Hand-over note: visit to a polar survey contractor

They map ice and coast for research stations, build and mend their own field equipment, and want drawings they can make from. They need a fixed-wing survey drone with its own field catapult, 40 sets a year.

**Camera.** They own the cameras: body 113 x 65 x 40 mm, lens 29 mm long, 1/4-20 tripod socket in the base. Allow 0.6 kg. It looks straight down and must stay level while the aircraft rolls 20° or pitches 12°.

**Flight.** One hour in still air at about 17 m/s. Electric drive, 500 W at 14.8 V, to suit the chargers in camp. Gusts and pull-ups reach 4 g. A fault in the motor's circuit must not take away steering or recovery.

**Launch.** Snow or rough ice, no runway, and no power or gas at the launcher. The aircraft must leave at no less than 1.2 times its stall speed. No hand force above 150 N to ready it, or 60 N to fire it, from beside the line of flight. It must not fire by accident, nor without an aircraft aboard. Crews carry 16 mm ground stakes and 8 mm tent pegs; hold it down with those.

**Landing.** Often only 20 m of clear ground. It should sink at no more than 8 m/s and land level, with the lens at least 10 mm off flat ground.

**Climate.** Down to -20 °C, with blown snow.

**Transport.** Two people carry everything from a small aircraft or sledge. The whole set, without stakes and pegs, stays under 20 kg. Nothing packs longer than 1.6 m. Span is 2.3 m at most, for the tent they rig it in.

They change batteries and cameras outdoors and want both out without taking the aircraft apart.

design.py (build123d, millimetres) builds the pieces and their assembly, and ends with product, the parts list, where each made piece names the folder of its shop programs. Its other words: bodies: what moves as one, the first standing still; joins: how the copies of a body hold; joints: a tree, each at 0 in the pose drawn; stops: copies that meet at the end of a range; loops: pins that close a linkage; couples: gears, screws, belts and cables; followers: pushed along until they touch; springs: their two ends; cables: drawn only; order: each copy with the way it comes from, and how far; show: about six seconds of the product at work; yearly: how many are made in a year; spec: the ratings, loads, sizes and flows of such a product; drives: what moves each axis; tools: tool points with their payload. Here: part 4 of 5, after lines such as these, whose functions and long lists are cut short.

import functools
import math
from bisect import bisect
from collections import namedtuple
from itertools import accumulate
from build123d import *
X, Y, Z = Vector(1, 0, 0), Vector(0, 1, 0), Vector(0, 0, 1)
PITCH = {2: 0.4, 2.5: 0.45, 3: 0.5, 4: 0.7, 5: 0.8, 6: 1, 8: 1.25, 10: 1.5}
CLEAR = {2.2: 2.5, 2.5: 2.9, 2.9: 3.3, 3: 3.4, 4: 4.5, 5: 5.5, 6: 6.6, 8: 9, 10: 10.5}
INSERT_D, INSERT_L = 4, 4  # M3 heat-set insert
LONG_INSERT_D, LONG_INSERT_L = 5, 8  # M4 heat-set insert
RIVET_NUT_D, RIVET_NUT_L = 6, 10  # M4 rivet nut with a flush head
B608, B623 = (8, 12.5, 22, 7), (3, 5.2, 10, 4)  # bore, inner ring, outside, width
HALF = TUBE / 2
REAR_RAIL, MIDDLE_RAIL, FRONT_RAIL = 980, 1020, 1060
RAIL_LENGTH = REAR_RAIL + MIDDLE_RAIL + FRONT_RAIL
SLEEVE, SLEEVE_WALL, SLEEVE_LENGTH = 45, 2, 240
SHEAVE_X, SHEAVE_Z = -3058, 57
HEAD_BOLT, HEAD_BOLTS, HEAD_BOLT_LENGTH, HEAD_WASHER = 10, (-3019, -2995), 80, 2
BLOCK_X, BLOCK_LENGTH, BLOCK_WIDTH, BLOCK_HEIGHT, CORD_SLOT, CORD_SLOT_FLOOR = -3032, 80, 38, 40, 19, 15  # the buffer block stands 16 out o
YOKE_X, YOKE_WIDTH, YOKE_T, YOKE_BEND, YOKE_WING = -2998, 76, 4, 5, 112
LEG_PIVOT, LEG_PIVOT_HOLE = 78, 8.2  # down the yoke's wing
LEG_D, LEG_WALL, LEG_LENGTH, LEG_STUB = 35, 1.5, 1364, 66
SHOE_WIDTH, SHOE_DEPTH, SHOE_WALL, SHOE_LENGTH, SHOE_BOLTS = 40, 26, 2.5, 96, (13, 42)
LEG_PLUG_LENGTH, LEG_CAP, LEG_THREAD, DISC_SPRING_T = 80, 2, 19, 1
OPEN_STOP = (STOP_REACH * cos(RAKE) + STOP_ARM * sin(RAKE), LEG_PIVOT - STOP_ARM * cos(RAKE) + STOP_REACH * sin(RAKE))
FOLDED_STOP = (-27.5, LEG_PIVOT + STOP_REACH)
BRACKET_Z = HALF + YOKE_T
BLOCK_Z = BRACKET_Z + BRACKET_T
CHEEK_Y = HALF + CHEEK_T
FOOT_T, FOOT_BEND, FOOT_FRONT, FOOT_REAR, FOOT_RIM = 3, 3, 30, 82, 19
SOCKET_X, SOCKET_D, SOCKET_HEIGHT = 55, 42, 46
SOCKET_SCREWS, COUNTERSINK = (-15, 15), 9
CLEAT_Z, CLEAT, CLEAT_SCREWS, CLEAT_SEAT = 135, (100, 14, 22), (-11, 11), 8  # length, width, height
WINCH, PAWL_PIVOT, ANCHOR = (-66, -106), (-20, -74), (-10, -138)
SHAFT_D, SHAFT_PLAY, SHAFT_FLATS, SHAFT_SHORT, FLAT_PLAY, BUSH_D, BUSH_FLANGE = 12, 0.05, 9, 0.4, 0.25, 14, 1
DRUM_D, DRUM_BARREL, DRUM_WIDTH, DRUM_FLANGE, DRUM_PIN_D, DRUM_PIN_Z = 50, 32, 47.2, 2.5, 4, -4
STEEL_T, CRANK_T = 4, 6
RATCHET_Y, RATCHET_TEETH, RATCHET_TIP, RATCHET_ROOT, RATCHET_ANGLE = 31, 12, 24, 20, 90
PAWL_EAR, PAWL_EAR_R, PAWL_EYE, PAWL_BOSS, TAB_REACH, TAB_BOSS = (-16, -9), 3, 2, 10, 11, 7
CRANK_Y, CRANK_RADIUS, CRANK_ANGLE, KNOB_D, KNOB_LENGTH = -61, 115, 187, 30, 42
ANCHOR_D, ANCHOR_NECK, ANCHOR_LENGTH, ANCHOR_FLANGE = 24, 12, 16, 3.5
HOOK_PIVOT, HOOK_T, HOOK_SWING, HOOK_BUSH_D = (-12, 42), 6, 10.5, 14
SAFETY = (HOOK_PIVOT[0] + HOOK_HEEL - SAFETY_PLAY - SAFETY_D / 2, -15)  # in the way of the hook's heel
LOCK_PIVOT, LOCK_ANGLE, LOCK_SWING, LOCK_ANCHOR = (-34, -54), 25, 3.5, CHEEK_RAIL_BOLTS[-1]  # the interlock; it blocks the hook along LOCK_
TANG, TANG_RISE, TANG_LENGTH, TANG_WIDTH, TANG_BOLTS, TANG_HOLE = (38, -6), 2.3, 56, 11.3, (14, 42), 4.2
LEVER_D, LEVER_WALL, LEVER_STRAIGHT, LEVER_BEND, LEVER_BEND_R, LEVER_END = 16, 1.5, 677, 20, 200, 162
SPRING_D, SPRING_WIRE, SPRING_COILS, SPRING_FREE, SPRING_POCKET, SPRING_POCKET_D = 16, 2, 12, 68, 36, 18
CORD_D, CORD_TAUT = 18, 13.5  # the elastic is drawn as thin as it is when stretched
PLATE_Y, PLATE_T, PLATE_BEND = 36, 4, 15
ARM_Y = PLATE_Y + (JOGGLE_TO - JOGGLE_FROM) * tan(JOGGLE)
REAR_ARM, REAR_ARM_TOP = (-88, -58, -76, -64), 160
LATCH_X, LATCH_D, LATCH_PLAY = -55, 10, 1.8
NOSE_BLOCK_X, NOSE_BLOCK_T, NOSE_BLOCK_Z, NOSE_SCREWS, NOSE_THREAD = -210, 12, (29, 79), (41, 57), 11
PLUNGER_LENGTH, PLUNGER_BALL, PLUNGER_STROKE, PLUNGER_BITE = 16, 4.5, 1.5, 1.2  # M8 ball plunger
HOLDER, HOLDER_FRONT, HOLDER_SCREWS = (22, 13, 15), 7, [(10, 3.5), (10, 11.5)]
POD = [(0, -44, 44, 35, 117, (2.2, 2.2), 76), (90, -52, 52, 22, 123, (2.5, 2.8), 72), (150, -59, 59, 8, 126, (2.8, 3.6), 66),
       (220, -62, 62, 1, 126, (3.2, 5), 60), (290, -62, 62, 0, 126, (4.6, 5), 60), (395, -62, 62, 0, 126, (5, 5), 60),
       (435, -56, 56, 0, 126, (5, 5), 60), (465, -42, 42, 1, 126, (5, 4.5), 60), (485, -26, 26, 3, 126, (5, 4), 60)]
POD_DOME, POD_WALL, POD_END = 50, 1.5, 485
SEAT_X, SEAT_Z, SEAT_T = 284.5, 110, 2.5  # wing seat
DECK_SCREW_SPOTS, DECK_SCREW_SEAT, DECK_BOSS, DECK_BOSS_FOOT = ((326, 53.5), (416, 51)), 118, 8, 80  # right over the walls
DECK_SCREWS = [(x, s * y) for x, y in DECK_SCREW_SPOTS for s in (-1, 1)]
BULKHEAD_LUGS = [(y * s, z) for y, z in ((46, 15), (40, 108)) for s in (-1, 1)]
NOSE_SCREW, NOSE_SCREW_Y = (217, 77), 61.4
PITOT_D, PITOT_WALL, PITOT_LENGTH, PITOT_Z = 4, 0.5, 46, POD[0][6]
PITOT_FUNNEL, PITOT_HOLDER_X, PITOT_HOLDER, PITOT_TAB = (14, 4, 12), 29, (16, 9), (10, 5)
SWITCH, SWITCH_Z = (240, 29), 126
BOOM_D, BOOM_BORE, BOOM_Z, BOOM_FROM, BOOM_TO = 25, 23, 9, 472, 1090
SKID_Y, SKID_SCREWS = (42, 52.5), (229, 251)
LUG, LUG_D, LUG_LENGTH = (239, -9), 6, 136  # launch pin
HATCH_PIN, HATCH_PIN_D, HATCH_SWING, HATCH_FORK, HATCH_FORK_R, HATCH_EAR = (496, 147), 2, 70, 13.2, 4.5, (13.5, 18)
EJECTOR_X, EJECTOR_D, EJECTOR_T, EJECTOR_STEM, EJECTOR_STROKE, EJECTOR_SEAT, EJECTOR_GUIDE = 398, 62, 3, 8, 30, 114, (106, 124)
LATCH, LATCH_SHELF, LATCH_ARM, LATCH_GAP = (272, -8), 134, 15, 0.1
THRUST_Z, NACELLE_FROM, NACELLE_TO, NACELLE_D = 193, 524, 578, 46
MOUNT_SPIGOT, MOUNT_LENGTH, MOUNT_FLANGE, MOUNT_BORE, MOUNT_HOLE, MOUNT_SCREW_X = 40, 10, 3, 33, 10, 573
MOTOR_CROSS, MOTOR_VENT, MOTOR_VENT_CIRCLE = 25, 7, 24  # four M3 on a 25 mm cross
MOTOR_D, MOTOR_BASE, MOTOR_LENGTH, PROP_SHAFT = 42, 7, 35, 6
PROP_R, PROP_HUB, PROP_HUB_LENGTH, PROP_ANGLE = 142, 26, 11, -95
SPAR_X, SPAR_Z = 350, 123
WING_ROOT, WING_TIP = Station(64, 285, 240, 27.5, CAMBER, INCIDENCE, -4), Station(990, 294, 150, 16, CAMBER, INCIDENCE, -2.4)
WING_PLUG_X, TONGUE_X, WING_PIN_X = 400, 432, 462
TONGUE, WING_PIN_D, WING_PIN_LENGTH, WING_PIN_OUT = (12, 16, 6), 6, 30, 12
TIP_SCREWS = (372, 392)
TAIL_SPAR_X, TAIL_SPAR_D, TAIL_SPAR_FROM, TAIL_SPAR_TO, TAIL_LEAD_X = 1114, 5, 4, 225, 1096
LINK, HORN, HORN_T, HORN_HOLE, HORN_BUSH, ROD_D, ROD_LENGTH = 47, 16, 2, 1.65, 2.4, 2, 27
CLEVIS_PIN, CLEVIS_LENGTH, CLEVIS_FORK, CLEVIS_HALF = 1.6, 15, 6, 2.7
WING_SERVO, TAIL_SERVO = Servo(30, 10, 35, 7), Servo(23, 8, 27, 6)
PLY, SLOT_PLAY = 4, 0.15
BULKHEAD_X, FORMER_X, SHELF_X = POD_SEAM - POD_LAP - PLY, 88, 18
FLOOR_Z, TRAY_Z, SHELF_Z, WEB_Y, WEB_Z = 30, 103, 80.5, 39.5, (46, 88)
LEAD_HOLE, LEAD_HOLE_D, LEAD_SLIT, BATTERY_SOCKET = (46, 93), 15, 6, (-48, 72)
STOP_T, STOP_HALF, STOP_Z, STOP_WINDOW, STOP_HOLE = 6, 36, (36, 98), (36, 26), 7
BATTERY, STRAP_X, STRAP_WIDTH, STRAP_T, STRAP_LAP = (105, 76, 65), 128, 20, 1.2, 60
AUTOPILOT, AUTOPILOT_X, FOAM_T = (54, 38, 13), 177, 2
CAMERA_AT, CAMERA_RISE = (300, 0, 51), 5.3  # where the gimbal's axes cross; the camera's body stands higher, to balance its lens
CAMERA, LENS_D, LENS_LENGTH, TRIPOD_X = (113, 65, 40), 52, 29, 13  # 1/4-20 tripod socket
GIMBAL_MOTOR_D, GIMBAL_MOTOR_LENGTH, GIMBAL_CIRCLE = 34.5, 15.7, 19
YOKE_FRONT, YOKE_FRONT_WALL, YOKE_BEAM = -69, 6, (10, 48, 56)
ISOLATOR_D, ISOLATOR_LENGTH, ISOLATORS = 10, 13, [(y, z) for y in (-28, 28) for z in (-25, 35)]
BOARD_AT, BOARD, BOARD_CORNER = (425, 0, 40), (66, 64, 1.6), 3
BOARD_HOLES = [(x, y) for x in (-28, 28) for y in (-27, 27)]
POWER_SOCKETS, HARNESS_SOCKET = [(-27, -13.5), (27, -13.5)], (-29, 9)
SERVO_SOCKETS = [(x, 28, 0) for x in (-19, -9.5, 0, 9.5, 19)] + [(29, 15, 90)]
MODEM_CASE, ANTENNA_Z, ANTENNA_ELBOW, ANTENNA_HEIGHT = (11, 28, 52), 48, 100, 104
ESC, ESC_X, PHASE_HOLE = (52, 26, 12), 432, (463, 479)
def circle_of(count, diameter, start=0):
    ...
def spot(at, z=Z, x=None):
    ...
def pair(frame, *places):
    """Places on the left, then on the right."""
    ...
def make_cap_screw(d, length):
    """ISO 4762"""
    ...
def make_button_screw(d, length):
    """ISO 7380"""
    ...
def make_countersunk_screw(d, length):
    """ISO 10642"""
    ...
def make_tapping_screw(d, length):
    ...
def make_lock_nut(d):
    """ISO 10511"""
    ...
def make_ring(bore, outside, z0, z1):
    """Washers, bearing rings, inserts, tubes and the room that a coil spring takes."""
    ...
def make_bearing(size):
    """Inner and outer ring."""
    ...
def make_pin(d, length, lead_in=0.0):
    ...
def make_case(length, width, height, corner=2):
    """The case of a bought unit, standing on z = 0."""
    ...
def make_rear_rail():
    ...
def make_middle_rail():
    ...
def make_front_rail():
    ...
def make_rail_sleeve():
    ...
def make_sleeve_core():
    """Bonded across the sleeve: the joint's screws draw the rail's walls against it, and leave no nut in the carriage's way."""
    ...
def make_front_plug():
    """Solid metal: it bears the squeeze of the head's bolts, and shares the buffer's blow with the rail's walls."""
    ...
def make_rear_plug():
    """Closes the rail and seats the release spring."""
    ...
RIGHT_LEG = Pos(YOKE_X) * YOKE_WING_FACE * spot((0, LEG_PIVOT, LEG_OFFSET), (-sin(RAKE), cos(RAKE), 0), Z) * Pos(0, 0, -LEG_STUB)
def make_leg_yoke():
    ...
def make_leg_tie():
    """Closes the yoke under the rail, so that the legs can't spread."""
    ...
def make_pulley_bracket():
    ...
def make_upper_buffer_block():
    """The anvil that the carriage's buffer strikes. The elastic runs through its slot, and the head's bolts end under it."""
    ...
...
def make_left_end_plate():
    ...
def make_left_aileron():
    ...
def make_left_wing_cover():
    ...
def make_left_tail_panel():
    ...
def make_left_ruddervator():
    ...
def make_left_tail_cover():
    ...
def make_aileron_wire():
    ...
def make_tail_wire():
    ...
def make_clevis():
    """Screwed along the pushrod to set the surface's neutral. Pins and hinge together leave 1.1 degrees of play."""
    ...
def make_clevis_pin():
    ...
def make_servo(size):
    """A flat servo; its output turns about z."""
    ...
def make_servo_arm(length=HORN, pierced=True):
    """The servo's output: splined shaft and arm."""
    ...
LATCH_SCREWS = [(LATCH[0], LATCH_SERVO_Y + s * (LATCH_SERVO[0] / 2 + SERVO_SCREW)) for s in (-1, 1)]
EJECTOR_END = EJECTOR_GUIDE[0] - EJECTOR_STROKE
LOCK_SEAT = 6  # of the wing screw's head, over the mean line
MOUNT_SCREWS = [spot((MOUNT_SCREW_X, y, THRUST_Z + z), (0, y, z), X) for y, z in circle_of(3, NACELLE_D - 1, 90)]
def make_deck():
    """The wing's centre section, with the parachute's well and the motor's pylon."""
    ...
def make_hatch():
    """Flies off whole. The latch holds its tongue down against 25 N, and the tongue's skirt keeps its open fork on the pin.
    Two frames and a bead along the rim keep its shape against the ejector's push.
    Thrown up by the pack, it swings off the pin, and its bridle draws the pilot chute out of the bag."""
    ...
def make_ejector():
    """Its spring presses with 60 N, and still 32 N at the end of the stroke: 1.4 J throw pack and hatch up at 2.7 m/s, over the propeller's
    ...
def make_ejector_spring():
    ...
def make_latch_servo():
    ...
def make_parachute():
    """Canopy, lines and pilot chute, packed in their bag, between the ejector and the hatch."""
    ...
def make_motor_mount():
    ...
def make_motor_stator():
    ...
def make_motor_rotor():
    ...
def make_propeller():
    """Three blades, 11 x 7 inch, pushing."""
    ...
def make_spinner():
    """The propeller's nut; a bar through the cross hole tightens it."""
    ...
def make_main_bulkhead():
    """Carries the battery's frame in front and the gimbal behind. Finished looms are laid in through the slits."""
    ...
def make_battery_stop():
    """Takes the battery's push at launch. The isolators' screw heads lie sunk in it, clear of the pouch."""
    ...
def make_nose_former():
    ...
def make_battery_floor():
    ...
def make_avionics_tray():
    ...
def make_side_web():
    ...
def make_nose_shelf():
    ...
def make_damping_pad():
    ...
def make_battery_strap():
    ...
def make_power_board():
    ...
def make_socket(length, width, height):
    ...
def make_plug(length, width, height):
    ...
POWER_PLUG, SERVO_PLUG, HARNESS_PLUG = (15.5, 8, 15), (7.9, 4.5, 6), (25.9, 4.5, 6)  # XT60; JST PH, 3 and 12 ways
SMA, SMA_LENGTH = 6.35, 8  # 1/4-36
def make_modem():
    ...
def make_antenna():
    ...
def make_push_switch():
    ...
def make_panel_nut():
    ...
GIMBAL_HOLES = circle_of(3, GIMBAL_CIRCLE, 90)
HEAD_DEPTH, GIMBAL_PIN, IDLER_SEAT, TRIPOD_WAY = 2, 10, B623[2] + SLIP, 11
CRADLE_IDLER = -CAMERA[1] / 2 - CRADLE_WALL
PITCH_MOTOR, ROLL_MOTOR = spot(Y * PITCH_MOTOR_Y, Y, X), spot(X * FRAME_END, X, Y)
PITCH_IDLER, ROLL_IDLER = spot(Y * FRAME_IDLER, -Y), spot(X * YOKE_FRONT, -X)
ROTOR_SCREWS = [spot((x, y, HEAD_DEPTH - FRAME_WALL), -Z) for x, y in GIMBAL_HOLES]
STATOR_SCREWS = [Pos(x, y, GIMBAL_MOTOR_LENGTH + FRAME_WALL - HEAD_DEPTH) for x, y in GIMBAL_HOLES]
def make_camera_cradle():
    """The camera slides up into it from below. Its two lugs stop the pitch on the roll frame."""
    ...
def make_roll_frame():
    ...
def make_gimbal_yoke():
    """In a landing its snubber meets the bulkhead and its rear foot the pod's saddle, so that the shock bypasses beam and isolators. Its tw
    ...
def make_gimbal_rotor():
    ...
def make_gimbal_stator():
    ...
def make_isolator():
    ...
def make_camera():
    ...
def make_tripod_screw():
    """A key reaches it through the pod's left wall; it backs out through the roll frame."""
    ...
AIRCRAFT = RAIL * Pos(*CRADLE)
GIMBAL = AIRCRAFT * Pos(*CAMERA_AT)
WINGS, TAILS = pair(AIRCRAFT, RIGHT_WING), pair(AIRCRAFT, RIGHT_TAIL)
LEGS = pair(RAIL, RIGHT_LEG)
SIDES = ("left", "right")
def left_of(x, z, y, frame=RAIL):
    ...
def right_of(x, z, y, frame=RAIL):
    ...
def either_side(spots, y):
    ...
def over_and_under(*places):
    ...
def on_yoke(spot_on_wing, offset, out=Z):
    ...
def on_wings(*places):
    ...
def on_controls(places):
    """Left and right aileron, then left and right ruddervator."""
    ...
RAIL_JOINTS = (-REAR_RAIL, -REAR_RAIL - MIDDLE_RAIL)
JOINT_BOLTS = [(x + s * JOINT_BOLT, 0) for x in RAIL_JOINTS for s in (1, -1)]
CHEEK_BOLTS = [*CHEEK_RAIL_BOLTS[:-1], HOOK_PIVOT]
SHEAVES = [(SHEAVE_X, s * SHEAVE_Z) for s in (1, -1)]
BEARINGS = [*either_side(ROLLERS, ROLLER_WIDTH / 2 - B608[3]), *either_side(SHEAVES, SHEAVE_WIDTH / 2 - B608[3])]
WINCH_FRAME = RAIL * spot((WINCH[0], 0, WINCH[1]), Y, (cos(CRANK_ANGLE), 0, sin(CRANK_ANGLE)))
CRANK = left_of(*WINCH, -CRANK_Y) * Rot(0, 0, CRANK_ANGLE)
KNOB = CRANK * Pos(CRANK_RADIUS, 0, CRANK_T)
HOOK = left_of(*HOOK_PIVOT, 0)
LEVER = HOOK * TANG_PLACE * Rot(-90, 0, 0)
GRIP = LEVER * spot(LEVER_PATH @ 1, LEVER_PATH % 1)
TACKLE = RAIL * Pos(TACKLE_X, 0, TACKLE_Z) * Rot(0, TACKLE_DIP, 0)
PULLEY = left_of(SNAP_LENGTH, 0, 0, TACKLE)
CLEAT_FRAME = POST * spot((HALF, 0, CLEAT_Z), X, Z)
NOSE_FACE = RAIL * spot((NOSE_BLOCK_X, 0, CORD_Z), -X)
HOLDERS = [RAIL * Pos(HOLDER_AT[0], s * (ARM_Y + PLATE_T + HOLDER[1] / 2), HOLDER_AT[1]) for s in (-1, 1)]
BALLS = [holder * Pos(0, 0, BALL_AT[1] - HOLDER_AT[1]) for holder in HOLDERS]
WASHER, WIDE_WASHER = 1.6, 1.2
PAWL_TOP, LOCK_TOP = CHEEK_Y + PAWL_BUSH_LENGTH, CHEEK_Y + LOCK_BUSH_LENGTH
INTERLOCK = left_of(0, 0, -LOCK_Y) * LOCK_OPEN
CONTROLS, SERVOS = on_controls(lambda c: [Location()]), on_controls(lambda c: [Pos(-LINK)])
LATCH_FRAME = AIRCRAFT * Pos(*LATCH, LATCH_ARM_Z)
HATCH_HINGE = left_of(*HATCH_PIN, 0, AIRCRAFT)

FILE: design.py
EJECTOR = AIRCRAFT * Pos(EJECTOR_X)
CLEVISES = on_controls(lambda c: [Pos(-LINK, HORN), Pos(0, HORN) * Rot(0, 0, 180)])
MOUNT = AIRCRAFT * spot((NACELLE_TO, 0, THRUST_Z), X, Y)
MOTOR = MOUNT * Pos(0, 0, MOUNT_FLANGE)
BOARD_FRAME = AIRCRAFT * Pos(*BOARD_AT)
POWER_PLACES = [BOARD_FRAME * Pos(x, y, BOARD[2]) * Rot(0, 0, 90) for x, y in POWER_SOCKETS]
POWER_PLACES += [AIRCRAFT * spot((BULKHEAD_X + POWER_PLUG[2], *BATTERY_SOCKET), -X, Z)]  # the battery is unplugged here, under the nose
SERVO_PLACES = [BOARD_FRAME * Pos(x, y, BOARD[2]) * Rot(0, 0, angle) for x, y, angle in SERVO_SOCKETS]
HARNESS_PLACE = BOARD_FRAME * Pos(*HARNESS_SOCKET, BOARD[2]) * Rot(0, 0, 90)
GIMBAL_MOTORS, IDLERS = [GIMBAL * PITCH_MOTOR, GIMBAL * ROLL_MOTOR], [GIMBAL * PITCH_IDLER, GIMBAL * ROLL_IDLER]
MODEM = AIRCRAFT * Pos(POD_END - POD_WALL, 0, ANTENNA_Z)
TRAY_TOP = TRAY_Z + PLY
GPS, RECEIVER, AIRSPEED, GIMBAL_DRIVER = (38, 38, 11), (30, 18, 8), (22, 18, 9), (40, 26, 8)
GPS_X, RECEIVER_X, GIMBAL_DRIVER_X = 67, 122, 178

if __name__ == "__main__":
    def copies(places, piece):
        return [place * piece for place in places]

    inner_608, outer_608 = make_bearing(B608)
    inner_623, outer_623 = make_bearing(B623)
    nut_6, washer_6, screw_5, insert = make_lock_nut(6), make_ring(6.4, 12, 0, WASHER), make_button_screw(5, 12), make_ring(3, INSERT_D, -INSERT_L, 0)
    assembly = Compound(children=[
        POST * make_foot_plate(),  # Foot plate-1
        POST * make_post(),  # Post-1
        *copies([POST * spot(at, Y) for at in POST_SPACERS], make_post_spacer()),  # Post spacer
        *copies([CLEAT_FRAME * Pos(x) for x in CLEAT_SCREWS], make_ring(4, RIVET_NUT_D, -RIVET_NUT_L, 0)),  # Rivet nut
        CLEAT_FRAME * make_cleat(),  # Cleat-1
        *copies([CLEAT_FRAME * Pos(x, 0, CLEAT_SEAT) for x in CLEAT_SCREWS], make_button_screw(4, 16)),  # Cleat screw
        *copies([left_of(x, z, HALF + FOOT_T, POST) for x, z in FOOT_BOLTS], make_button_screw(6, 65)),  # Foot bolt
        *copies([right_of(x, z, HALF + FOOT_T, POST) for x, z in FOOT_BOLTS], nut_6),  # Foot nut
        POST * Pos(SOCKET_X, 0, FOOT_T) * make_peg_socket(),  # Peg socket-1
        *copies([POST * spot((SOCKET_X + x, 0, FOOT_T), -Z) for x in SOCKET_SCREWS] + [AIRCRAFT * Pos(x, y, SEAT_Z) for x, y in DECK_SCREWS], make_ring(4, LONG_INSERT_D, -LONG_INSERT_L, 0)),  # Long insert
        *copies([POST * spot((SOCKET_X + x, 0, COUNTERSINK / 2 - 1.12 * 4), -Z) for x in SOCKET_SCREWS], make_countersunk_screw(4, 12)),  # Socket screw
        RAIL * make_rear_rail(),  # Rear rail-1
        RAIL * Pos(-REAR_RAIL) * make_middle_rail(),  # Middle rail-1
        RAIL * Pos(-REAR_RAIL - MIDDLE_RAIL) * make_front_rail(),  # Front rail-1
        *copies([RAIL * Pos(x + SLEEVE_LENGTH / 2) for x in RAIL_JOINTS], make_rail_sleeve()),  # Rail sleeve
        *copies([right_of(x, z, 0) for x, z in JOINT_BOLTS], make_sleeve_core()),  # Sleeve core
        *copies(either_side(JOINT_BOLTS, HALF), make_button_screw(6, 16)),  # Rail screw
        RAIL * Pos(-RAIL_LENGTH) * make_front_plug(),  # Front plug-1
        RAIL * make_rear_plug(),  # Rear plug-1
        RAIL * Pos(YOKE_X) * make_leg_yoke(),  # Leg yoke-1
        RAIL * Pos(YOKE_X) * make_leg_tie(),  # Leg tie-1
        *copies(over_and_under(Pos(SHEAVE_X, 0, BRACKET_Z)), make_pulley_bracket()),  # Pulley bracket
        RAIL * Pos(BLOCK_X, 0, BLOCK_Z) * make_upper_buffer_block(),  # Upper buffer block-1
        *copies([RAIL * spot((x, 0, -BLOCK_Z), -Z) for x in HEAD_BOLTS], make_ring(CLEAR[HEAD_BOLT], 2 * HEAD_BOLT, 0, HEAD_WASHER)),  # Head washer
        *copies([RAIL * spot((x, 0, -BLOCK_Z - HEAD_WASHER), -Z) for x in HEAD_BOLTS], make_cap_screw(HEAD_BOLT, HEAD_BOLT_LENGTH)),  # Head bolt
        *copies([right_of(x, z, 0) for x, z in SHEAVES], make_sheave()),  # Sheave
        *copies([right_of(x, z, 0) for x, z in SHEAVES], make_sheave_axle()),  # Sheave axle
        *copies(either_side(SHEAVES, HALF), make_ring(5.3, 15, 0, WIDE_WASHER)),  # Sheave washer
        *copies(either_side(SHEAVES, HALF + WIDE_WASHER), screw_5),  # Sheave screw
        *copies(BEARINGS, inner_608),  # Wheel bearing inner
        *copies(BEARINGS, outer_608),  # Wheel bearing outer
        *copies([b * Pos(0, 0, B608[3]) for b in BEARINGS], make_wheel_spacer()),  # Wheel spacer
        *copies(LEGS, make_leg()),  # Leg
        *copies(LEGS, make_leg_shoe()),  # Leg shoe
        *copies(LEGS, make_leg_plug()),  # Leg plug
        *copies([leg * Pos(0, 0, LEG_LENGTH) for leg in LEGS], make_leg_foot()),  # Leg foot
        *copies(pair(RAIL, *(RIGHT_LEG * spot((0, -SHOE_WIDTH / 2, z), -Y, X) for z in SHOE_BOLTS)), make_button_screw(5, 50)),  # Shoe bolt
        *copies(pair(RAIL, *(RIGHT_LEG * spot((0, SHOE_WIDTH / 2, z), Y, X) for z in SHOE_BOLTS)), make_lock_nut(5)),  # Shoe nut
        *copies(on_yoke((0, LEG_PIVOT), -YOKE_T - DISC_SPRING_T, -Z), make_button_screw(8, 30)),  # Leg pivot screw
        *copies(on_yoke((0, LEG_PIVOT), -YOKE_T, -Z), make_ring(8.2, 16, 0, DISC_SPRING_T)),  # Leg disc spring
        *copies(on_yoke(OPEN_STOP, YOKE_T), make_cap_screw(6, 12)),  # Open stop
        *copies(on_yoke(FOLDED_STOP, YOKE_T), make_cap_screw(6, 16)),  # Folded stop
        *copies(on_yoke(OPEN_STOP, 0, -Z) + on_yoke(FOLDED_STOP, -YOKE_T, -Z), nut_6),  # Stop nut
        *copies([left_of(0, 0, HALF), left_of(0, 0, -CHEEK_Y)], make_post_cheek()),  # Post cheek
        *copies([left_of(x, z, CHEEK_Y) for x, z in CHEEK_BOLTS], make_button_screw(6, 70)),  # Cheek bolt
        left_of(*PAWL_PIVOT, CHEEK_Y) * make_cap_screw(6, 75),  # Pawl bolt-1
        left_of(*ANCHOR, CHEEK_Y + ANCHOR_LENGTH) * make_cap_screw(6, 90),  # Anchor bolt-1
        *copies([left_of(x, z, CHEEK_Y) for x, z in (LOCK_PIVOT, LOCK_ANCHOR)], make_cap_screw(6, 75)),  # Interlock bolt
        *copies([right_of(x, z, CHEEK_Y) for x, z in CHEEK_BOLTS] + [right_of(*PAWL_PIVOT, PAWL_TOP + WASHER), right_of(*LOCK_PIVOT, LOCK_TOP + WASHER)]
                + [right_of(x, z, CHEEK_Y + WASHER + STEEL_T) for x, z in (ANCHOR, LOCK_ANCHOR)], nut_6),  # Cheek nut
        right_of(*PAWL_PIVOT, CHEEK_Y) * make_pawl_bush(),  # Pawl bush-1
        *copies([right_of(*PAWL_PIVOT, PAWL_TOP), right_of(*ANCHOR, CHEEK_Y), right_of(*LOCK_ANCHOR, CHEEK_Y)], washer_6),  # Pawl washer
        *copies([RAIL * spot((x, CHEEK_Y + WASHER, z), Y, -pull) for (x, z), pull in ((ANCHOR, SPRING_WAY), (LOCK_ANCHOR, LOCK_SPRING_WAY))], make_spring_tab()),  # Spring tab
        left_of(*ANCHOR, CHEEK_Y) * make_rope_anchor(),  # Rope anchor-1
        *copies(either_side([WINCH], HALF - BUSH_FLANGE), make_winch_bush()),  # Winch bush
        WINCH_FRAME * make_winch_shaft(),  # Winch shaft-1
        WINCH_FRAME * make_winch_drum(),  # Winch drum-1
        WINCH_FRAME * spot((-15, 0, DRUM_PIN_Z), X) * make_ring(2.4, DRUM_PIN_D, 0, 30),  # Drum pin-1
        left_of(*WINCH, -RATCHET_Y - STEEL_T) * Rot(0, 0, CRANK_ANGLE) * make_ratchet(),  # Ratchet-1
        CRANK * make_crank(),  # Crank-1
        KNOB * make_knob_spindle(),  # Knob spindle-1
        KNOB * make_crank_knob(),  # Crank knob-1
        *copies([left_of(*WINCH, CRANK_T - CRANK_Y), right_of(*WINCH, STEEL_T + RATCHET_Y)], make_ring(5.3, 15, 0, WIDE_WASHER)),  # Winch washer
        *copies([left_of(*WINCH, CRANK_T - CRANK_Y + WIDE_WASHER), right_of(*WINCH, STEEL_T + RATCHET_Y + WIDE_WASHER)], screw_5),  # Winch screw
        left_of(*PAWL_PIVOT, -RATCHET_Y - STEEL_T - 0.1) * make_pawl(),  # Pawl-1

        RAIL * spot(SPRING_EAR + SPRING_WAY.normalized() * PAWL_EAR_R, SPRING_WAY) * make_pawl_spring(),  # Pawl spring-1
        HOOK * make_release_hook(),  # Release hook-1
        *copies([right_of(*HOOK_PIVOT, -HALF), left_of(*HOOK_PIVOT, -HALF)], make_hook_bush()),  # Hook bush
        RAIL * spot(X * -SPRING_POCKET, X) * make_release_spring(),  # Release spring-1
        LEVER * make_release_lever(),  # Release lever-1
        *copies([left_of(x, 0, LEVER_D / 2, LEVER) for x in TANG_BOLTS], make_button_screw(4, 25)),  # Lever bolt
        *copies([right_of(x, 0, LEVER_D / 2, LEVER) for x in TANG_BOLTS], make_lock_nut(4)),  # Lever nut
        GRIP * make_grip(),  # Grip-1
        right_of(*SAFETY, CHEEK_Y) * make_safety_pin(),  # Safety pin-1
        right_of(*LOCK_PIVOT, CHEEK_Y) * make_interlock_bush(),  # Interlock bush-1
        INTERLOCK * make_interlock_lever(),  # Interlock lever-1
        right_of(*LOCK_PIVOT, LOCK_TOP) * make_ring(6.4, 18, 0, WASHER),  # Interlock washer-1
        RAIL * spot(LOCK_EYE + LOCK_SPRING_WAY.normalized() * PAWL_EAR_R, LOCK_SPRING_WAY) * make_interlock_spring(),  # Interlock spring-1
        TACKLE * make_cord_eye(),  # Cord eye-1
        TACKLE * make_snap_hook(),  # Snap hook-1
        PULLEY * make_rope_sheave(),  # Rope sheave-1
        RAIL * make_left_carriage_plate(),  # Left carriage plate-1
        RAIL * make_right_carriage_plate(),  # Right carriage plate-1
        *copies([right_of(x, z, 0) for x, z in ROLLERS], make_roller()),  # Roller
        *copies([right_of(x, z, 0) for x, z in ROLLERS], make_roller_axle()),  # Roller axle
        right_of(LATCH_X, HOOK_PIVOT[1], 0) * make_latch_pin(),  # Latch pin-1
        RAIL * Pos(NOSE_BLOCK_X) * make_nose_block(),  # Nose block-1
        NOSE_FACE * Pos(0, 0, -NOSE_BLOCK_T) * make_cord_ferrule(),  # Cord ferrule-1
        NOSE_FACE * make_buffer(),  # Buffer-1
        *copies(HOLDERS, make_plunger_holder()),  # Plunger holder
        *copies(either_side(HOLDER_SCREW_SPOTS, ARM_Y + PLATE_T + HOLDER[1]), make_button_screw(3, 16)),  # Holder screw
        *copies([holder * Pos(0, 0, PLUNGER_TOP - HOLDER_AT[1]) for holder in HOLDERS], make_ball_plunger()),  # Ball plunger
        *copies(BALLS, Solid.make_sphere(PLUNGER_BALL / 2)),  # Plunger ball
        *copies(either_side([*ROLLERS, *NOSE_SCREW_SPOTS, (LATCH_X, HOOK_PIVOT[1])], PLATE_Y + PLATE_T), screw_5),  # Carriage screw
        *copies([RAIL * Pos((REAR_ARM[2] + REAR_ARM[3]) / 2, s * ARM_Y, REAR_ARM_TOP) * Rot(0, 0, 90 - 90 * s) for s in (-1, 1)], make_arm_pad()),  # Arm pad
        # the aircraft
        AIRCRAFT * make_rear_pod(),  # Rear pod-1
        AIRCRAFT * make_front_pod(),  # Front pod-1
        AIRCRAFT * make_nose_cap(),  # Nose cap-1
        AIRCRAFT * spot((-0.5, 0, PITOT_Z), X) * make_pitot_tube(),  # Pitot tube-1
        AIRCRAFT * Pos(PITOT_HOLDER_X, 0, PITOT_Z) * make_pitot_holder(),  # Pitot holder-1
        left_of(*ACCESS, POD[4][2], AIRCRAFT) * make_access_plug(),  # Access plug-1
        *copies(pair(AIRCRAFT, spot((NOSE_SCREW[0], 55.6 + INSERT_L, NOSE_SCREW[1]), Y)) + on_wings(at_root(TONGUE_X) * Pos(0, -TONGUE[1] / 2, TONGUE[2] / 2)), insert),  # Insert
        *copies(pair(AIRCRAFT, spot((NOSE_SCREW[0], NOSE_SCREW_Y, NOSE_SCREW[1]), Y)), make_button_screw(3, 6)),  # Nose screw
        AIRCRAFT * make_nose_skid(),  # Nose skid-1
        AIRCRAFT * make_left_skid_toe(),  # Left skid toe-1
        AIRCRAFT * make_right_skid_toe(),  # Right skid toe-1
        AIRCRAFT * make_left_skid(),  # Left skid-1
        AIRCRAFT * make_right_skid(),  # Right skid-1
        *copies(pair(AIRCRAFT, *(spot((x, sum(SKID_Y) / 2, SKID_SCREW_Z), -Z) for x in SKID_SCREWS)), make_tapping_screw(2.9, 16)),  # Skid screw
        right_of(*LUG, -LUG_LENGTH / 2, AIRCRAFT) * make_launch_pin(),  # Launch pin-1
        AIRCRAFT * make_rear_skid(),  # Rear skid-1
        AIRCRAFT * Pos(*SWITCH, SWITCH_Z) * make_push_switch(),  # Arming switch-1
        AIRCRAFT * Pos(*SWITCH, SWITCH_Z) * make_panel_nut(),  # Switch nut-1
        AIRCRAFT * spot(X * BULKHEAD_X, X, Y) * make_main_bulkhead(),  # Main bulkhead-1
        AIRCRAFT * spot(X * (BULKHEAD_X - STOP_T), X, Y) * make_battery_stop(),  # Battery stop-1
        *copies([AIRCRAFT * spot((BULKHEAD_X, y, z), -X) for y, z in BULKHEAD_LUGS], make_tapping_screw(2.9, 13)),  # Bulkhead screw
        AIRCRAFT * spot(X * FORMER_X, X, Y) * make_nose_former(),  # Nose former-1
        AIRCRAFT * Pos(0, 0, FLOOR_Z) * make_battery_floor(),  # Battery floor-1
        AIRCRAFT * Pos(0, 0, TRAY_Z) * make_avionics_tray(),  # Avionics tray-1
        right_of(0, sum(WEB_Z) / 2, WEB_Y, AIRCRAFT) * make_side_web(),  # Side web-1
        AIRCRAFT * Pos(0, 0, SHELF_Z) * make_nose_shelf(),  # Nose shelf-1
        AIRCRAFT * Pos(BULKHEAD_X - STOP_T - BATTERY[0] / 2, 0, FLOOR_Z + PLY) * make_case(*BATTERY, 5),  # Battery-1
        AIRCRAFT * Pos(STRAP_X) * make_battery_strap(),  # Battery strap-1
        AIRCRAFT * Pos(AUTOPILOT_X, 0, TRAY_TOP) * make_damping_pad(),  # Damping pad-1
        AIRCRAFT * Pos(AUTOPILOT_X, 0, TRAY_TOP + FOAM_T) * make_case(*AUTOPILOT, 4),  # Autopilot-1
        AIRCRAFT * Pos(RECEIVER_X, 0, TRAY_TOP) * make_case(*RECEIVER),  # Radio receiver-1
        AIRCRAFT * Pos(GPS_X, 0, SHELF_Z + PLY) * make_case(*GPS, 8),  # Satellite receiver-1
        AIRCRAFT * Pos(GPS_X, 0, SHELF_Z - AIRSPEED[2]) * make_case(*AIRSPEED),  # Airspeed sensor-1
        right_of(GIMBAL_DRIVER_X, sum(WEB_Z) / 2, WEB_Y + PLY, AIRCRAFT) * make_case(*GIMBAL_DRIVER),  # Gimbal driver-1
        MODEM * make_modem(),  # Modem-1
        MODEM * Pos(POD_WALL) * make_antenna(),  # Antenna-1
        BOARD_FRAME * make_power_board(),  # Power board-1
        *copies([BOARD_FRAME * Pos(x, y, BOARD[2]) for x, y in BOARD_HOLES], make_tapping_screw(2.9, 9.5)),  # Board screw
        *copies(POWER_PLACES, make_socket(*POWER_PLUG)),  # Power socket
        *copies(POWER_PLACES, make_plug(*POWER_PLUG)),  # Power plug
        *copies(SERVO_PLACES, make_socket(*SERVO_PLUG)),  # Servo socket
        *copies(SERVO_PLACES, make_plug(*SERVO_PLUG)),  # Servo plug
        HARNESS_PLACE * make_socket(*HARNESS_PLUG),  # Harness socket-1
        HARNESS_PLACE * make_plug(*HARNESS_PLUG),  # Harness plug-1
        GIMBAL * make_gimbal_yoke(),  # Gimbal yoke-1
        GIMBAL * make_roll_frame(),  # Roll frame-1
        GIMBAL * make_camera_cradle(),  # Camera cradle-1
        GIMBAL * Pos(0, 0, CAMERA_RISE) * make_camera(),  # Camera-1
        left_of(TRIPOD_X, CAMERA_RISE, -CRADLE_IDLER, GIMBAL) * make_tripod_screw(),  # Tripod screw-1
        *copies(GIMBAL_MOTORS, make_gimbal_stator()),  # Gimbal motor stator
        *copies(GIMBAL_MOTORS, make_gimbal_rotor()),  # Gimbal motor rotor
        *copies([motor * p for motor in GIMBAL_MOTORS for p in (*ROTOR_SCREWS, *STATOR_SCREWS)], make_button_screw(2.5, 6)),  # Gimbal screw
        *copies(IDLERS, inner_623),  # Idler bearing inner
        *copies(IDLERS, outer_623),  # Idler bearing outer
        *copies([idler * Pos(0, 0, B623[3] - GIMBAL_PIN) for idler in IDLERS], make_pin(B623[0], GIMBAL_PIN, 0.3)),  # Idler pin
        *copies([AIRCRAFT * spot((BULKHEAD_X + PLY, y, CAMERA_AT[2] + z), X) for y, z in ISOLATORS], make_isolator()),  # Isolator
        *copies([GIMBAL * spot((YOKE_FRONT - HEAD_DEPTH, y, z), X) for y, z in ISOLATORS] + [AIRCRAFT * spot((BULKHEAD_X, y, CAMERA_AT[2] + z), -X) for y, z in ISOLATORS], make_button_screw(3, 8)),  # Isolator screw
        AIRCRAFT * make_deck(),  # Deck-1
        *copies([AIRCRAFT * Pos(x, y, DECK_SCREW_SEAT) for x, y in DECK_SCREWS], make_cap_screw(4, 16)),  # Deck screw
        AIRCRAFT * Pos(SPAR_X, 0, SPAR_Z) * make_wing_joiner(),  # Wing joiner-1
        *copies(on_wings(at_root(WING_PLUG_X) * spot((0, 0, 0), Y, X)), make_wing_socket()),  # Wing socket
        AIRCRAFT * Pos(ESC_X, 0, SEAT_Z - ESC[2]) * make_case(*ESC),  # Motor controller-1
        MOUNT * make_motor_mount(),  # Motor mount-1
        *copies([AIRCRAFT * p for p in MOUNT_SCREWS], make_button_screw(3, 6)),  # Mount screw
        MOTOR * make_motor_stator(),  # Motor stator-1
        MOTOR * make_motor_rotor(),  # Motor rotor-1
        *copies([MOUNT * spot((x, y, 0), -Z) for x, y in circle_of(4, MOTOR_CROSS)], make_cap_screw(3, 8)),  # Motor screw
        MOTOR * Pos(0, 0, MOTOR_LENGTH) * Rot(0, 0, PROP_ANGLE) * make_propeller(),  # Propeller-1
        MOTOR * Pos(0, 0, MOTOR_LENGTH + PROP_HUB_LENGTH) * make_spinner(),  # Spinner-1
        LATCH_FRAME * make_latch_servo(),  # Latch servo-1
        LATCH_FRAME * Rot(0, 0, 180) * make_servo_arm(LATCH_ARM, pierced=False),  # Latch arm-1
        *copies([AIRCRAFT * Pos(x, y, LATCH_SHELF + 2) for x, y in LATCH_SCREWS], make_tapping_screw(2.2, 8)),  # Latch screw
        AIRCRAFT * make_parachute(),  # Parachute-1
        AIRCRAFT * make_hatch(),  # Hatch-1
        HATCH_HINGE * Pos(0, 0, -HATCH_EAR[1]) * make_pin(HATCH_PIN_D, 2 * HATCH_EAR[1], 0.2),  # Hatch pin-1
        EJECTOR * make_ejector(),  # Ejector-1
        EJECTOR * Pos(0, 0, EJECTOR_SEAT) * make_ejector_spring(),  # Ejector spring-1
        EJECTOR * spot(Z * EJECTOR_END, -Z) * make_ring(4.3, 12, 0, 1),  # Ejector washer-1
        EJECTOR * spot(Z * (EJECTOR_END - 1), -Z) * make_tapping_screw(2.9, 13),  # Ejector screw-1
        *copies(on_wings(spot(X * SPAR_X, Y, X)), make_wing_spar()),  # Wing spar
        WINGS[0] * make_left_inner_wing(),  # Left inner wing-1
        WINGS[1] * make_right_inner_wing(),  # Right inner wing-1
        WINGS[0] * make_left_middle_wing(),  # Left middle wing-1
        WINGS[1] * make_right_middle_wing(),  # Right middle wing-1
        WINGS[0] * make_left_outer_wing(),  # Left outer wing-1
        WINGS[1] * make_right_outer_wing(),  # Right outer wing-1
        WINGS[0] * make_left_end_plate(),  # Left end plate-1
        WINGS[1] * make_right_end_plate(),  # Right end plate-1
        WINGS[0] * make_left_aileron(),  # Left aileron-1
        WINGS[1] * make_right_aileron(),  # Right aileron-1
        WINGS[0] * make_left_wing_cover(),  # Left wing cover-1
        WINGS[1] * make_right_wing_cover(),  # Right wing cover-1
        *copies(on_wings(*(spot(mean_line(WING_TIP, x) + Y * TIP_SCREW_SEAT, Y) for x in TIP_SCREWS)), make_tapping_screw(2.2, 9.5)),  # End plate screw
        *copies(on_wings(at_root(WING_PLUG_X) * spot((0, 0, 0), Y, X)), make_wing_plug()),  # Wing plug
        *copies(on_wings(at_root(WING_PIN_X) * spot(Y * -WING_PIN_OUT, Y)), make_pin(WING_PIN_D, WING_PIN_LENGTH, 0.6)),  # Incidence pin
        *copies(on_wings(at_root(TONGUE_X) * Pos(0, -TONGUE[1] / 2, LOCK_SEAT)), make_button_screw(3, 8)),  # Wing screw
        *copies([c * Pos(0, 0, AILERON.z0 + 2) for c in CONTROLS[:2]], make_aileron_wire()),  # Aileron wire
        *copies(SERVOS[:2], make_servo(WING_SERVO)),  # Wing servo
        *copies([s * Rot(0, 0, 90 * side) for s, side in zip(SERVOS[:2], (-1, 1))], make_servo_arm()),  # Wing servo arm
        AIRCRAFT * spot(Z * BOOM_Z, X) * make_ring(BOOM_BORE, BOOM_D, BOOM_FROM, BOOM_TO),  # Boom-1
        AIRCRAFT * make_tail_root(),  # Tail root-1
        AIRCRAFT * make_tail_skid(),  # Tail skid-1
        *copies(pair(AIRCRAFT, RIGHT_TAIL * spot((TAIL_SPAR_X, TAIL_SPAR_FROM, 0), Y)), make_pin(TAIL_SPAR_D, TAIL_SPAR_TO - TAIL_SPAR_FROM - 1)),  # Tail spar
        TAILS[0] * make_left_tail_panel(),  # Left tail panel-1
        TAILS[1] * make_right_tail_panel(),  # Right tail panel-1
        TAILS[0] * make_left_ruddervator(),  # Left ruddervator-1
        TAILS[1] * make_right_ruddervator(),  # Right ruddervator-1
        TAILS[0] * make_left_tail_cover(),  # Left tail cover-1
        TAILS[1] * make_right_tail_cover(),  # Right tail cover-1
        *copies([c * Pos(0, 0, RUDDER.z0 + 4) for c in CONTROLS[2:]], make_tail_wire()),  # Tail wire
        *copies(SERVOS[2:], make_servo(TAIL_SERVO)),  # Tail servo
        *copies([s * Rot(0, 0, 90 * side) for s, side in zip(SERVOS[2:], (-1, 1))], make_servo_arm()),  # Tail servo arm
        *copies(on_controls(lambda c: [spot(((ROD_LENGTH - LINK) / 2, HORN, 0), X)]), make_ring(0, ROD_D, -ROD_LENGTH, 0)),  # Pushrod
        *copies(on_controls(lambda c: [Pos(0, HORN)]), make_ring(HORN_HOLE, HORN_BUSH, -HORN_T / 2, HORN_T / 2)),  # Horn bush
        *copies(CLEVISES, make_clevis()),  # Clevis
        *copies([clevis * Pos(0, 0, CLEVIS_HALF) for clevis in CLEVISES], make_clevis_pin()),  # Clevis pin
        *copies(on_controls(lambda c: [spot((x, 2.5, z), Y) for x, z in c.screws]), make_tapping_screw(2.2, 8)),  # Servo screw
    ])


# ================================================================ the product
def named(name, *numbers):
    return [f"{name}-{k}" for k in numbers or (1,)]


def each(name, count):
    return named(name, *range(1, count + 1))


def one_each(*names):
    return [f"{name}-1" for name in names]


def made(material, finish, *names, **words):
    return {name: {"folder": name.lower().replace(" ", "_"), "material": material, "finish": finish, **words} for name in names}


def handed(*names):
    return [f"{side} {name}" for name in names for side in ("Left", "Right")]


def standard(size, *names):
    return {name: {"bought": size, "finish": "stainless steel"} for name in names}


def bought(name, what, material, finish, grams, *threads, **words):
    return {name: {"bought": what, "material": material, "finish": finish, "grams": grams, **({"threads": list(threads)} if threads else {}), **words}}


def thread(male, d, start, end, pitch=None):
    return {"male": male, "d": d, "pitch": pitch or PITCH[d], "from": list(start), "to": list(end)}


def unit(what, finish, *parts):
    return {name: {"bought": what, "material": "aluminium 6061-T6", "finish": finish, "grams": grams, **({"threads": threads} if threads else {})} for name, grams, *threads in parts}


ALU, BENT_ALU, STAINLESS, TURNING_STAINLESS, POM = "aluminium 6061-T6", "aluminium 5052-H32", "stainless steel 304", "stainless steel 303", "acetal (POM)"
SNAP_HOOK = "screw-gate snap hook 6 x 70 with a sheave for 8 mm rope, 4 kN"
GREY, BLACK, ANODISED = "#8d9299 paint", "black plastic", "aluminium"
PIECES = {
    **made("aluminium 6063-T6", ANODISED, "Rear rail", "Middle rail", "Front rail", "Rail sleeve", "Post", "Leg", "Leg shoe"),
    **made(ALU, ANODISED, "Upper buffer block", "Plunger holder", "Sleeve core", "Post spacer", "Sheave", "Hook bush", "Wing joiner", "Motor mount", "Spinner", "Post cheek", "Leg plug", *handed("carriage plate")),
    **made("aluminium 7075-T6", ANODISED, "Release lever"),
    **made(ALU, "black anodised aluminium", "Nose block", "Front plug", "Winch drum"),
    **made(ALU, "red anodised aluminium", "Rope anchor"),
    **made(BENT_ALU, ANODISED, "Leg yoke", "Leg tie", "Pulley bracket", "Foot plate"),
    **made(TURNING_STAINLESS, "stainless steel", "Sheave axle", "Roller axle", "Wheel spacer", "Winch shaft", "Pawl bush", "Interlock bush", "Launch pin"),
    **made(STAINLESS, "stainless steel", "Crank", "Spring tab", "Pawl spring", "Release spring", "Interlock spring", "Ejector spring", "Aileron wire", "Tail wire", "Pitot tube"),
    **made("stainless steel 420", "stainless steel", "Ratchet", "Pawl", "Release hook", "Latch pin", "Interlock lever"),
    **made(POM, BLACK, "Roller"),
    **made("PA6", "light grey plastic", "Leg foot"),
    **made("PA12", GREY, "Rear pod", "Front pod", "Nose cap", "Tail root", *handed("inner wing", "middle wing", "outer wing", "aileron", "wing cover", "tail panel", "ruddervator", "tail cover")),
    **made("PA12", BLACK, "Rear plug", "Peg socket", "Arm pad", "Deck", "Hatch", "Ejector", "Pitot holder", "Nose skid", "Rear skid", "Tail skid", "Gimbal yoke", "Roll frame", "Camera cradle", *handed("skid", "skid toe", "end plate")),
    **made("plywood", "plywood", "Main bulkhead", "Battery stop", "Nose former", "Battery floor", "Avionics tray", "Side web", "Nose shelf"),
    **made("foam", "black foam", "Damping pad"),
    **made("FR4", "green plastic", "Power board"),
    "Rail screw": {"bought": "ISO7380 M6x16", "finish": "red paint"}, **standard("ISO7380 M6x65", "Foot bolt"), **standard("ISO7380 M6x70", "Cheek bolt"),
    **standard("ISO4762 M6x75", "Pawl bolt", "Interlock bolt"), **standard("ISO4762 M6x90", "Anchor bolt"), **standard("ISO4762 M10x80", "Head bolt"), **standard("ISO7089 M10", "Head washer"),
    **standard("ISO4762 M6x12", "Open stop"), **standard("ISO4762 M6x16", "Folded stop"), **standard("ISO7380 M8x30", "Leg pivot screw"),
    **standard("ISO7380 M5x50", "Shoe bolt"), **standard("ISO7380 M5x12", "Sheave screw", "Winch screw", "Carriage screw"), **standard("ISO7380 M4x25", "Lever bolt"),
    **standard("ISO10511 M6", "Foot nut", "Stop nut", "Cheek nut"),
    **standard("ISO10511 M5", "Shoe nut"), **standard("ISO10511 M4", "Lever nut"), **standard("ISO7089 M6", "Pawl washer"), **standard("ISO10642 M4x12", "Socket screw"),
    **standard("ISO7380 M3x6", "Nose screw", "Mount screw"), **standard("ISO7380 M3x8", "Isolator screw", "Wing screw"), **standard("ISO7380 M3x16", "Holder screw"),
    **standard("ISO4762 M4x16", "Deck screw"), **standard("ISO7380 M4x16", "Cleat screw"), **standard("ROD M2x27", "Pushrod"),
    **standard("ISO4762 M3x8", "Motor screw"), **standard("ISO7380 M2.5x6", "Gimbal screw"),
    **standard("TAPPING 2.9x16", "Skid screw"), **standard("TAPPING 2.9x13", "Bulkhead screw", "Ejector screw"), **standard("TAPPING 2.9x9.5", "Board screw"),
    **standard("TAPPING 2.2x8", "Latch screw", "Servo screw"), **standard("TAPPING 2.2x9.5", "End plate screw"),
    **standard("ISO2338 3x10", "Idler pin"), **standard("ISO2338 6x30", "Incidence pin"), **standard("ISO2338 2x36", "Hatch pin"),
    **standard("BEARING 608", "Wheel bearing inner", "Wheel bearing outer"), **standard("BEARING 623", "Idler bearing inner", "Idler bearing outer"),
    "Insert": {"bought": "INSERT M3x4"}, "Long insert": {"bought": "INSERT M4x8"},
    **bought("Arming switch", "panel push button M7, 30 V 0.5 A", "PA6", BLACK, 3, thread(True, 7, (0, 0, -4), (0, 0, 3), 0.75)),
    **bought("Switch nut", "panel nut M7 x 0.75", STAINLESS, "stainless steel", 0.7, thread(False, 7, (0, 0, 0), (0, 0, 1.8), 0.75)),
    **bought("Sheave washer", "wide washer DIN 9021 5.3, stainless", STAINLESS, "stainless steel", 1.5),
    **bought("Winch washer", "wide washer DIN 9021 5.3, stainless", STAINLESS, "stainless steel", 1.5),
    **bought("Interlock washer", "wide washer DIN 9021 6.4, stainless", STAINLESS, "stainless steel", 2.8),

    **bought("Leg disc spring", "disc spring washer DIN 2093 16 x 8.2 x 0.9, 1000 N", "spring steel", "zinc steel", 1),
    **bought("Drum pin", "spring pin ISO 8752 4 x 30, stainless", STAINLESS, "stainless steel", 2),
    **bought("Buffer", "hollow cellular polyurethane bump stop 44 x 21.5 x 130, 480 J", "rubber", "black rubber", 82),
    **bought("Ball plunger", "ball plunger M8 x 16, 18 to 31 N, stainless", STAINLESS, "stainless steel", 4, thread(True, 8, (0, 0, -1), (0, 0, -PLUNGER_LENGTH))),
    **bought("Plunger ball", "ball plunger M8 x 16, 18 to 31 N, stainless", STAINLESS, "stainless steel", 0.4),
    **bought("Rivet nut", "knurled rivet nut M4 x 10 with a flush head, stainless", STAINLESS, "stainless steel", 1, thread(False, 4, (0, 0, 0), Z * -RIVET_NUT_L)),
    **bought("Cleat", "horn cleat 100 mm, for 8 mm rope", "PA6", BLACK, 14),
    **bought("Ejector washer", "wide washer DIN 9021 4.3, stainless", STAINLESS, "stainless steel", 0.8),
    **bought("Access plug", "blanking plug for a 13 mm hole", "TPE", GREY, 0.4),
    **bought("Clevis", "clevis M2 for a 1.6 mm screw pin", ALU, ANODISED, 0.4, thread(False, ROD_D, X * CLEVIS_LENGTH, X * (CLEVIS_FORK + 1)), thread(False, CLEVIS_PIN, Z * -1.1, Z * -CLEVIS_HALF, 0.35)),
    **bought("Horn bush", "brass bush 2.4 x 2 for a 1.6 mm pin", "brass C260", "brass", 0.04),
    **bought("Clevis pin", "screw pin 1.6 x 5.4 for a clevis", STAINLESS, "stainless steel", 0.1, thread(True, CLEVIS_PIN, Z * (-CLEVIS_HALF - 1.1), Z * -2 * CLEVIS_HALF, 0.35)),
    **bought("Winch bush", "flanged polymer plain bearing 12 x 14 x 5", "PA6", "dark grey plastic", 0.6),
    **bought("Knob spindle", "revolving handle 30 mm, M6", STAINLESS, "stainless steel", 16, thread(True, 6, (0, 0, 0), (0, 0, -CRANK_T))),
    **bought("Crank knob", "revolving handle 30 mm, M6", "PA6", BLACK, 17),
    **bought("Grip", "rubber handle grip for 16 mm tube", "rubber", "black rubber", 28),
    **bought("Safety pin", "ball lock pin 8 x 60, stainless", STAINLESS, "stainless steel", 42),
    **bought("Cord eye", f"clamped eye of the {CORD_D} mm braided elastic cord", "rubber", "black rubber", 46),
    **bought("Cord ferrule", f"swaged stop with a flange for {CORD_D} mm elastic cord", ALU, ANODISED, 28),
    **bought("Snap hook", SNAP_HOOK, "aluminium 7075-T6", "brass", 18), **bought("Rope sheave", SNAP_HOOK, POM, BLACK, 5),
    **bought("Battery", "lithium-polymer battery 4S2P, 14.8 V 16 Ah 10 C, with protection board and thermistor", "PVC", "blue plastic", 1180),
    **bought("Battery strap", "hook-and-loop strap 20 x 350", "fabric", "black fabric", 7),
    **bought("Autopilot", "autopilot module 5 V 2 W, with two inertial units and barometer", "ABS", "dark grey plastic", 32),
    **bought("Radio receiver", "radio-control receiver 5 V 0.3 W", "ABS", BLACK, 8),
    **bought("Satellite receiver", "GNSS receiver with compass 5 V 0.5 W", "ABS", "white plastic", 26),
    **bought("Airspeed sensor", "differential pressure sensor 5 V 0.05 W", "ABS", BLACK, 5),
    **bought("Gimbal driver", "two-axis brushless gimbal driver 14.8 V 1.5 A", "ABS", "red plastic", 12),
    **bought("Modem", "telemetry modem 900 MHz 5 V 1 W, SMA", ALU, ANODISED, 18, thread(True, SMA, (0, 0, 0), X * SMA_LENGTH, 0.706)),
    **bought("Antenna", "elbowed whip antenna 900 MHz, SMA", "TPE", BLACK, 18, thread(False, SMA, (0, 0, 0), X * SMA_LENGTH, 0.706)),
    **bought("Motor controller", "brushless speed controller 14.8 V 60 A with propeller brake", ALU, "red plastic", 55),
    **bought("Power socket", "XT60 socket 60 A", "PA6", "yellow plastic", 3.5), **bought("Power plug", "XT60 cable plug 60 A", "PA6", "yellow plastic", 3.5),
    **bought("Servo socket", "JST PH header, 3 ways", "PA6", "white plastic", 0.2), **bought("Servo plug", "JST PH cable plug, 3 ways", "PA6", "white plastic", 0.2),
    **bought("Harness socket", "JST PH header, 12 ways", "PA6", "white plastic", 0.7), **bought("Harness plug", "JST PH cable plug, 12 ways", "PA6", "white plastic", 0.7),
    **bought("Wing socket", "keyed wing connector socket, 3 ways", "PA6", "green plastic", 2), **bought("Wing plug", "keyed wing connector plug, 3 ways", "PA6", "green plastic", 2),
    **bought("Camera", "full-frame compact camera 42 MP with 35 mm lens and its own cell", ALU, BLACK, 510, thread(False, 6.35, (TRIPOD_X, -CAMERA[1] / 2, 0), (TRIPOD_X, 7 - CAMERA[1] / 2, 0), 1.27)),
    **bought("Tripod screw", "tripod screw 1/4-20 x 8, hexagon socket", STAINLESS, "stainless steel", 4, thread(True, 6.35, (0, 0, 0), (0, 0, -8), 1.27)),
    **bought("Isolator", "rubber vibration isolator 10 x 13, M3 both ends", "rubber", "black rubber", 2.5, thread(False, 3, (0, 0, 0), (0, 0, 5)), thread(False, 3, Z * ISOLATOR_LENGTH, Z * (ISOLATOR_LENGTH - 5))),
    **bought("Propeller", "three-blade pusher propeller 11 x 7 inch, carbon-filled nylon", "PA6-GF30", BLACK, 28),
    **bought("Parachute", "parachute 2.5 m2 with pilot chute, packed", "fabric", "orange fabric", 260),
    **bought("Wing spar", "tapered carbon tube 18 to 9 x 920", "carbon fibre", "black carbon", 55),
    **bought("Boom", "carbon tube 25 x 23 x 618", "carbon fibre", "#24262b plastic", 72),
    **bought("Tail spar", "carbon rod 5 x 220", "carbon fibre", "black carbon", 7),
    **unit("outrunner brushless motor 42 x 35, 700 rpm/V, 14.8 V 500 W", "black anodised aluminium",
           ("Motor stator", 115, *(thread(False, 3, (x, y, 0), (x, y, 6.5)) for x, y in circle_of(4, MOTOR_CROSS))),
           ("Motor rotor", 75, thread(True, PROP_SHAFT, Z * (MOTOR_LENGTH + PROP_HUB_LENGTH - 2), Z * (MOTOR_LENGTH + PROP_HUB_LENGTH + 8)))),
    **unit("brushless gimbal motor 34.5 x 15.7 with encoder, 14.8 V 10 W, 0.08 N m", "black anodised aluminium",
           ("Gimbal motor stator", 28, *(thread(False, 2.5, (x, y, GIMBAL_MOTOR_LENGTH), (x, y, GIMBAL_MOTOR_LENGTH - 5)) for x, y in GIMBAL_HOLES)),
           ("Gimbal motor rotor", 22, *(thread(False, 2.5, (x, y, 0), (x, y, 5)) for x, y in GIMBAL_HOLES))),
    **unit("wing servo 30 x 10 x 35, metal gears, 6 V 0.7 N m", "red anodised aluminium", ("Wing servo", 26), ("Wing servo arm", 2)),
    **unit("micro servo 23 x 8 x 27, metal gears, 6 V 0.38 N m", "red anodised aluminium", ("Tail servo", 9), ("Tail servo arm", 1)),
    **unit("servo 29 x 13 x 30, metal gears, 5 V 0.35 N m", BLACK, ("Latch servo", 19), ("Latch arm", 1)),
}

SURFACES = [(f"{side} {name}", f"{side.title()} {name}-1", f"{servo} servo-{k + 1}", f"{servo} servo arm-{k + 1}", throw)
            for name, servo, throw in (("aileron", "Wing", 20), ("ruddervator", "Tail", 25)) for k, side in enumerate(SIDES)]
WHEELS = [(f"roller {k + 1}", f"Roller-{k + 1}", f"Roller axle-{k + 1}", "carriage", xz) for k, xz in enumerate(ROLLERS)]
WHEELS += [(f"sheave {k + 1}", f"Sheave-{k + 1}", f"Sheave axle-{k + 1}", "launcher", xz) for k, xz in enumerate(SHEAVES)]

BODIES = {
    "launcher": one_each("Post"),
    "carriage": [*one_each(*handed("carriage plate"), "Latch pin", "Nose block", "Cord ferrule", "Buffer"), *each("Roller axle", 4), *each("Wheel bearing inner", 8), *each("Wheel spacer", 8),
                 *each("Carriage screw", 14), *each("Arm pad", 2), *each("Plunger holder", 2), *each("Holder screw", 4), *each("Ball plunger", 2)],
    **{f"{side} ball": named("Plunger ball", k) for k, side in enumerate(SIDES, 1)},
    **{name: [wheel_copy, *named("Wheel bearing outer", 2 * k + 1, 2 * k + 2)] for k, (name, wheel_copy, *_) in enumerate(WHEELS)},
    **{f"{side} leg": [*(f"{n}-{k}" for n in ("Leg", "Leg shoe", "Leg plug", "Leg foot", "Leg pivot screw")), *named("Shoe bolt", 2 * k - 1, 2 * k), *named("Shoe nut", 2 * k - 1, 2 * k)] for k, side in enumerate(SIDES, 1)},
    "winch": [*one_each("Winch shaft", "Winch drum", "Drum pin", "Ratchet", "Crank", "Knob spindle"), *each("Winch washer", 2), *each("Winch screw", 2)],
    "knob": one_each("Crank knob"),
    "pawl": one_each("Pawl"),
    "lever": [*one_each("Release hook", "Release lever", "Grip"), *each("Lever bolt", 2), *each("Lever nut", 2)],
    "safety pin": one_each("Safety pin"),
    "interlock": one_each("Interlock lever"),
    "tackle": one_each("Cord eye", "Snap hook"),
    "rope sheave": one_each("Rope sheave"),
    "aircraft": [
        *one_each("Rear pod", "Front pod", "Nose cap", "Pitot tube", "Pitot holder", "Access plug", "Nose skid", "Rear skid", "Launch pin", "Arming switch", "Switch nut", "Main bulkhead", "Battery stop", "Nose former", "Battery floor", "Avionics tray", "Side web",
                  "Nose shelf", "Battery", "Battery strap", "Damping pad", "Autopilot", "Radio receiver", "Satellite receiver", "Airspeed sensor", "Gimbal driver", "Modem", "Antenna", "Power board",
                  "Harness socket", "Harness plug", "Gimbal yoke", "Deck", "Wing joiner", "Motor controller", "Motor mount", "Motor stator", "Latch servo", "Hatch pin", "Ejector spring",
                  "Boom", "Tail root", "Tail skid", *handed("skid", "skid toe", "inner wing", "middle wing", "outer wing", "end plate", "wing cover", "tail panel", "tail cover")),
        *(copy for count, names in (
            (2, ("Nose screw", "Wing socket", "Wing plug", "Latch screw", "Wing spar", "Incidence pin", "Wing screw", "Aileron wire", "Wing servo", "Tail spar", "Tail wire", "Tail servo")),
            (3, ("Mount screw", "Power socket", "Power plug")), (4, ("Skid screw", "Bulkhead screw", "Board screw", "Isolator", "Deck screw", "Motor screw", "End plate screw", "Insert")),
            (6, ("Servo socket", "Servo plug")), (8, ("Isolator screw", "Servo screw"))) for name in names for copy in each(name, count)),
        "Gimbal motor stator-2", "Idler bearing outer-2", *named("Gimbal screw", 10, 11, 12), *named("Long insert", 3, 4, 5, 6)],
    "propeller": one_each("Motor rotor", "Propeller", "Spinner"),
    "roll frame": ["Roll frame-1", "Gimbal motor rotor-2", "Gimbal motor stator-1", "Idler bearing outer-1", "Idler bearing inner-2", "Idler pin-2", *named("Gimbal screw", *range(4, 10))],
    "camera": [*one_each("Camera cradle", "Camera", "Tripod screw", "Gimbal motor rotor", "Idler bearing inner", "Idler pin"), *each("Gimbal screw", 3)],
    "latch": one_each("Latch arm"),
    "hatch": one_each("Hatch"),
    "ejector": one_each("Ejector", "Ejector washer", "Ejector screw"),
    "parachute": one_each("Parachute"),
    **{f"{name}{part}": copies for k, (name, flap, _, arm, _) in enumerate(SURFACES, 1) for part, copies in (
        ("", [flap, f"Horn bush-{k}"]), (" arm", [arm]), (" rod", [f"Pushrod-{k}", *named("Clevis", 2 * k - 1, 2 * k), *named("Clevis pin", 2 * k - 1, 2 * k)]))},
}


def joined(how, first, *others):
    return [[other if other[-1].isdigit() else f"{other}-1", first if first[-1].isdigit() else f"{first}-1", how] for other in others]


THREAD_LOCKED = {
    **{f"Roller axle-{k}": named("Carriage screw", 2 * k - 1, 2 * k) for k in range(1, 5)}, "Nose block": named("Carriage screw", 9, 10, 11, 12), "Latch pin": named("Carriage screw", 13, 14),
    **{name: screws for k in (1, 2) for name, screws in (
        (f"Plunger holder-{k}", named("Ball plunger", k)), (f"{SIDES[k - 1].title()} carriage plate", named("Holder screw", k, k + 2)),
        (f"Sheave axle-{k}", named("Sheave screw", 2 * k - 1, 2 * k)), (f"Leg plug-{k}", named("Leg pivot screw", k)),
        (f"Gimbal motor rotor-{k}", named("Gimbal screw", *range(6 * k - 5, 6 * k - 2))), (f"Gimbal motor stator-{k}", named("Gimbal screw", *range(6 * k - 2, 6 * k + 1))))},
    **{f"Clevis-{k}": [f"Pushrod-{(k + 1) // 2}", f"Clevis pin-{k}"] for k in range(1, 9)},
    "Upper buffer block": each("Head bolt", 2), "Winch shaft": each("Winch screw", 2), "Crank": ["Knob spindle"],
    "Motor stator": each("Motor screw", 4), "Motor mount": each("Mount screw", 3), "Motor rotor": ["Spinner"],
}
JOINS = [
    *(j for seat, screws in THREAD_LOCKED.items() for j in joined("glue", seat, *screws)),
    *(j for k, (_, wheel_copy, *_) in enumerate(WHEELS) for j in joined("press", wheel_copy, *named("Wheel bearing outer", 2 * k + 1, 2 * k + 2))),
    *(j for k in (1, 2) for j in joined("press", f"Post cheek-{k}", f"Winch bush-{k}") + joined("glue", f"Leg-{k}", f"Leg foot-{k}") + joined("glue", f"Rail sleeve-{k}", *named("Sleeve core", 2 * k - 1, 2 * k))),
    *joined("glue", "Post", *each("Post spacer", len(POST_SPACERS))), *joined("crimp", "Post", *each("Rivet nut", 2)), *joined("press", "Winch drum", "Drum pin"), *joined("press", "Release lever", "Grip"), *joined("tie", "Snap hook", "Cord eye"),
    *joined("press", "Cord ferrule", "Buffer"),
    *joined("glue", "Left carriage plate", "Arm pad-1"), *joined("glue", "Right carriage plate", "Arm pad-2"),
    *joined("glue", "Front pod", "Nose cap", "Nose skid", *handed("skid toe")), *joined("glue", "Pitot holder", "Pitot tube", "Nose shelf"), *joined("snap", "Rear pod", "Access plug"),
    *joined("glue", "Rear pod", "Rear skid", "Boom", *handed("skid")), *joined("glue", "Launch pin", *handed("skid")),
    *joined("press", "Rear pod", *each("Insert", 2), *named("Long insert", 3, 4, 5, 6)), *joined("press", "Peg socket", *each("Long insert", 2)),  # all the inserts are knurled and set with heat
    *(j for frame in ("Main bulkhead", "Nose former") for j in joined("glue", frame, "Battery floor", "Avionics tray", "Side web")), *joined("glue", "Nose former", "Nose shelf"),
    *joined("glue", "Main bulkhead", "Battery stop", "Power socket-3"),
    *joined("glue", "Nose shelf", "Satellite receiver", "Airspeed sensor"), *joined("glue", "Avionics tray", "Damping pad", "Radio receiver"), *joined("glue", "Damping pad", "Autopilot"),
    *joined("glue", "Side web", "Gimbal driver"), *joined("tie", "Battery", "Battery strap"), *joined("tie", "Battery floor", "Battery strap"),
    *joined("solder", "Power board", *each("Power socket", 2), *each("Servo socket", 6), "Harness socket"),
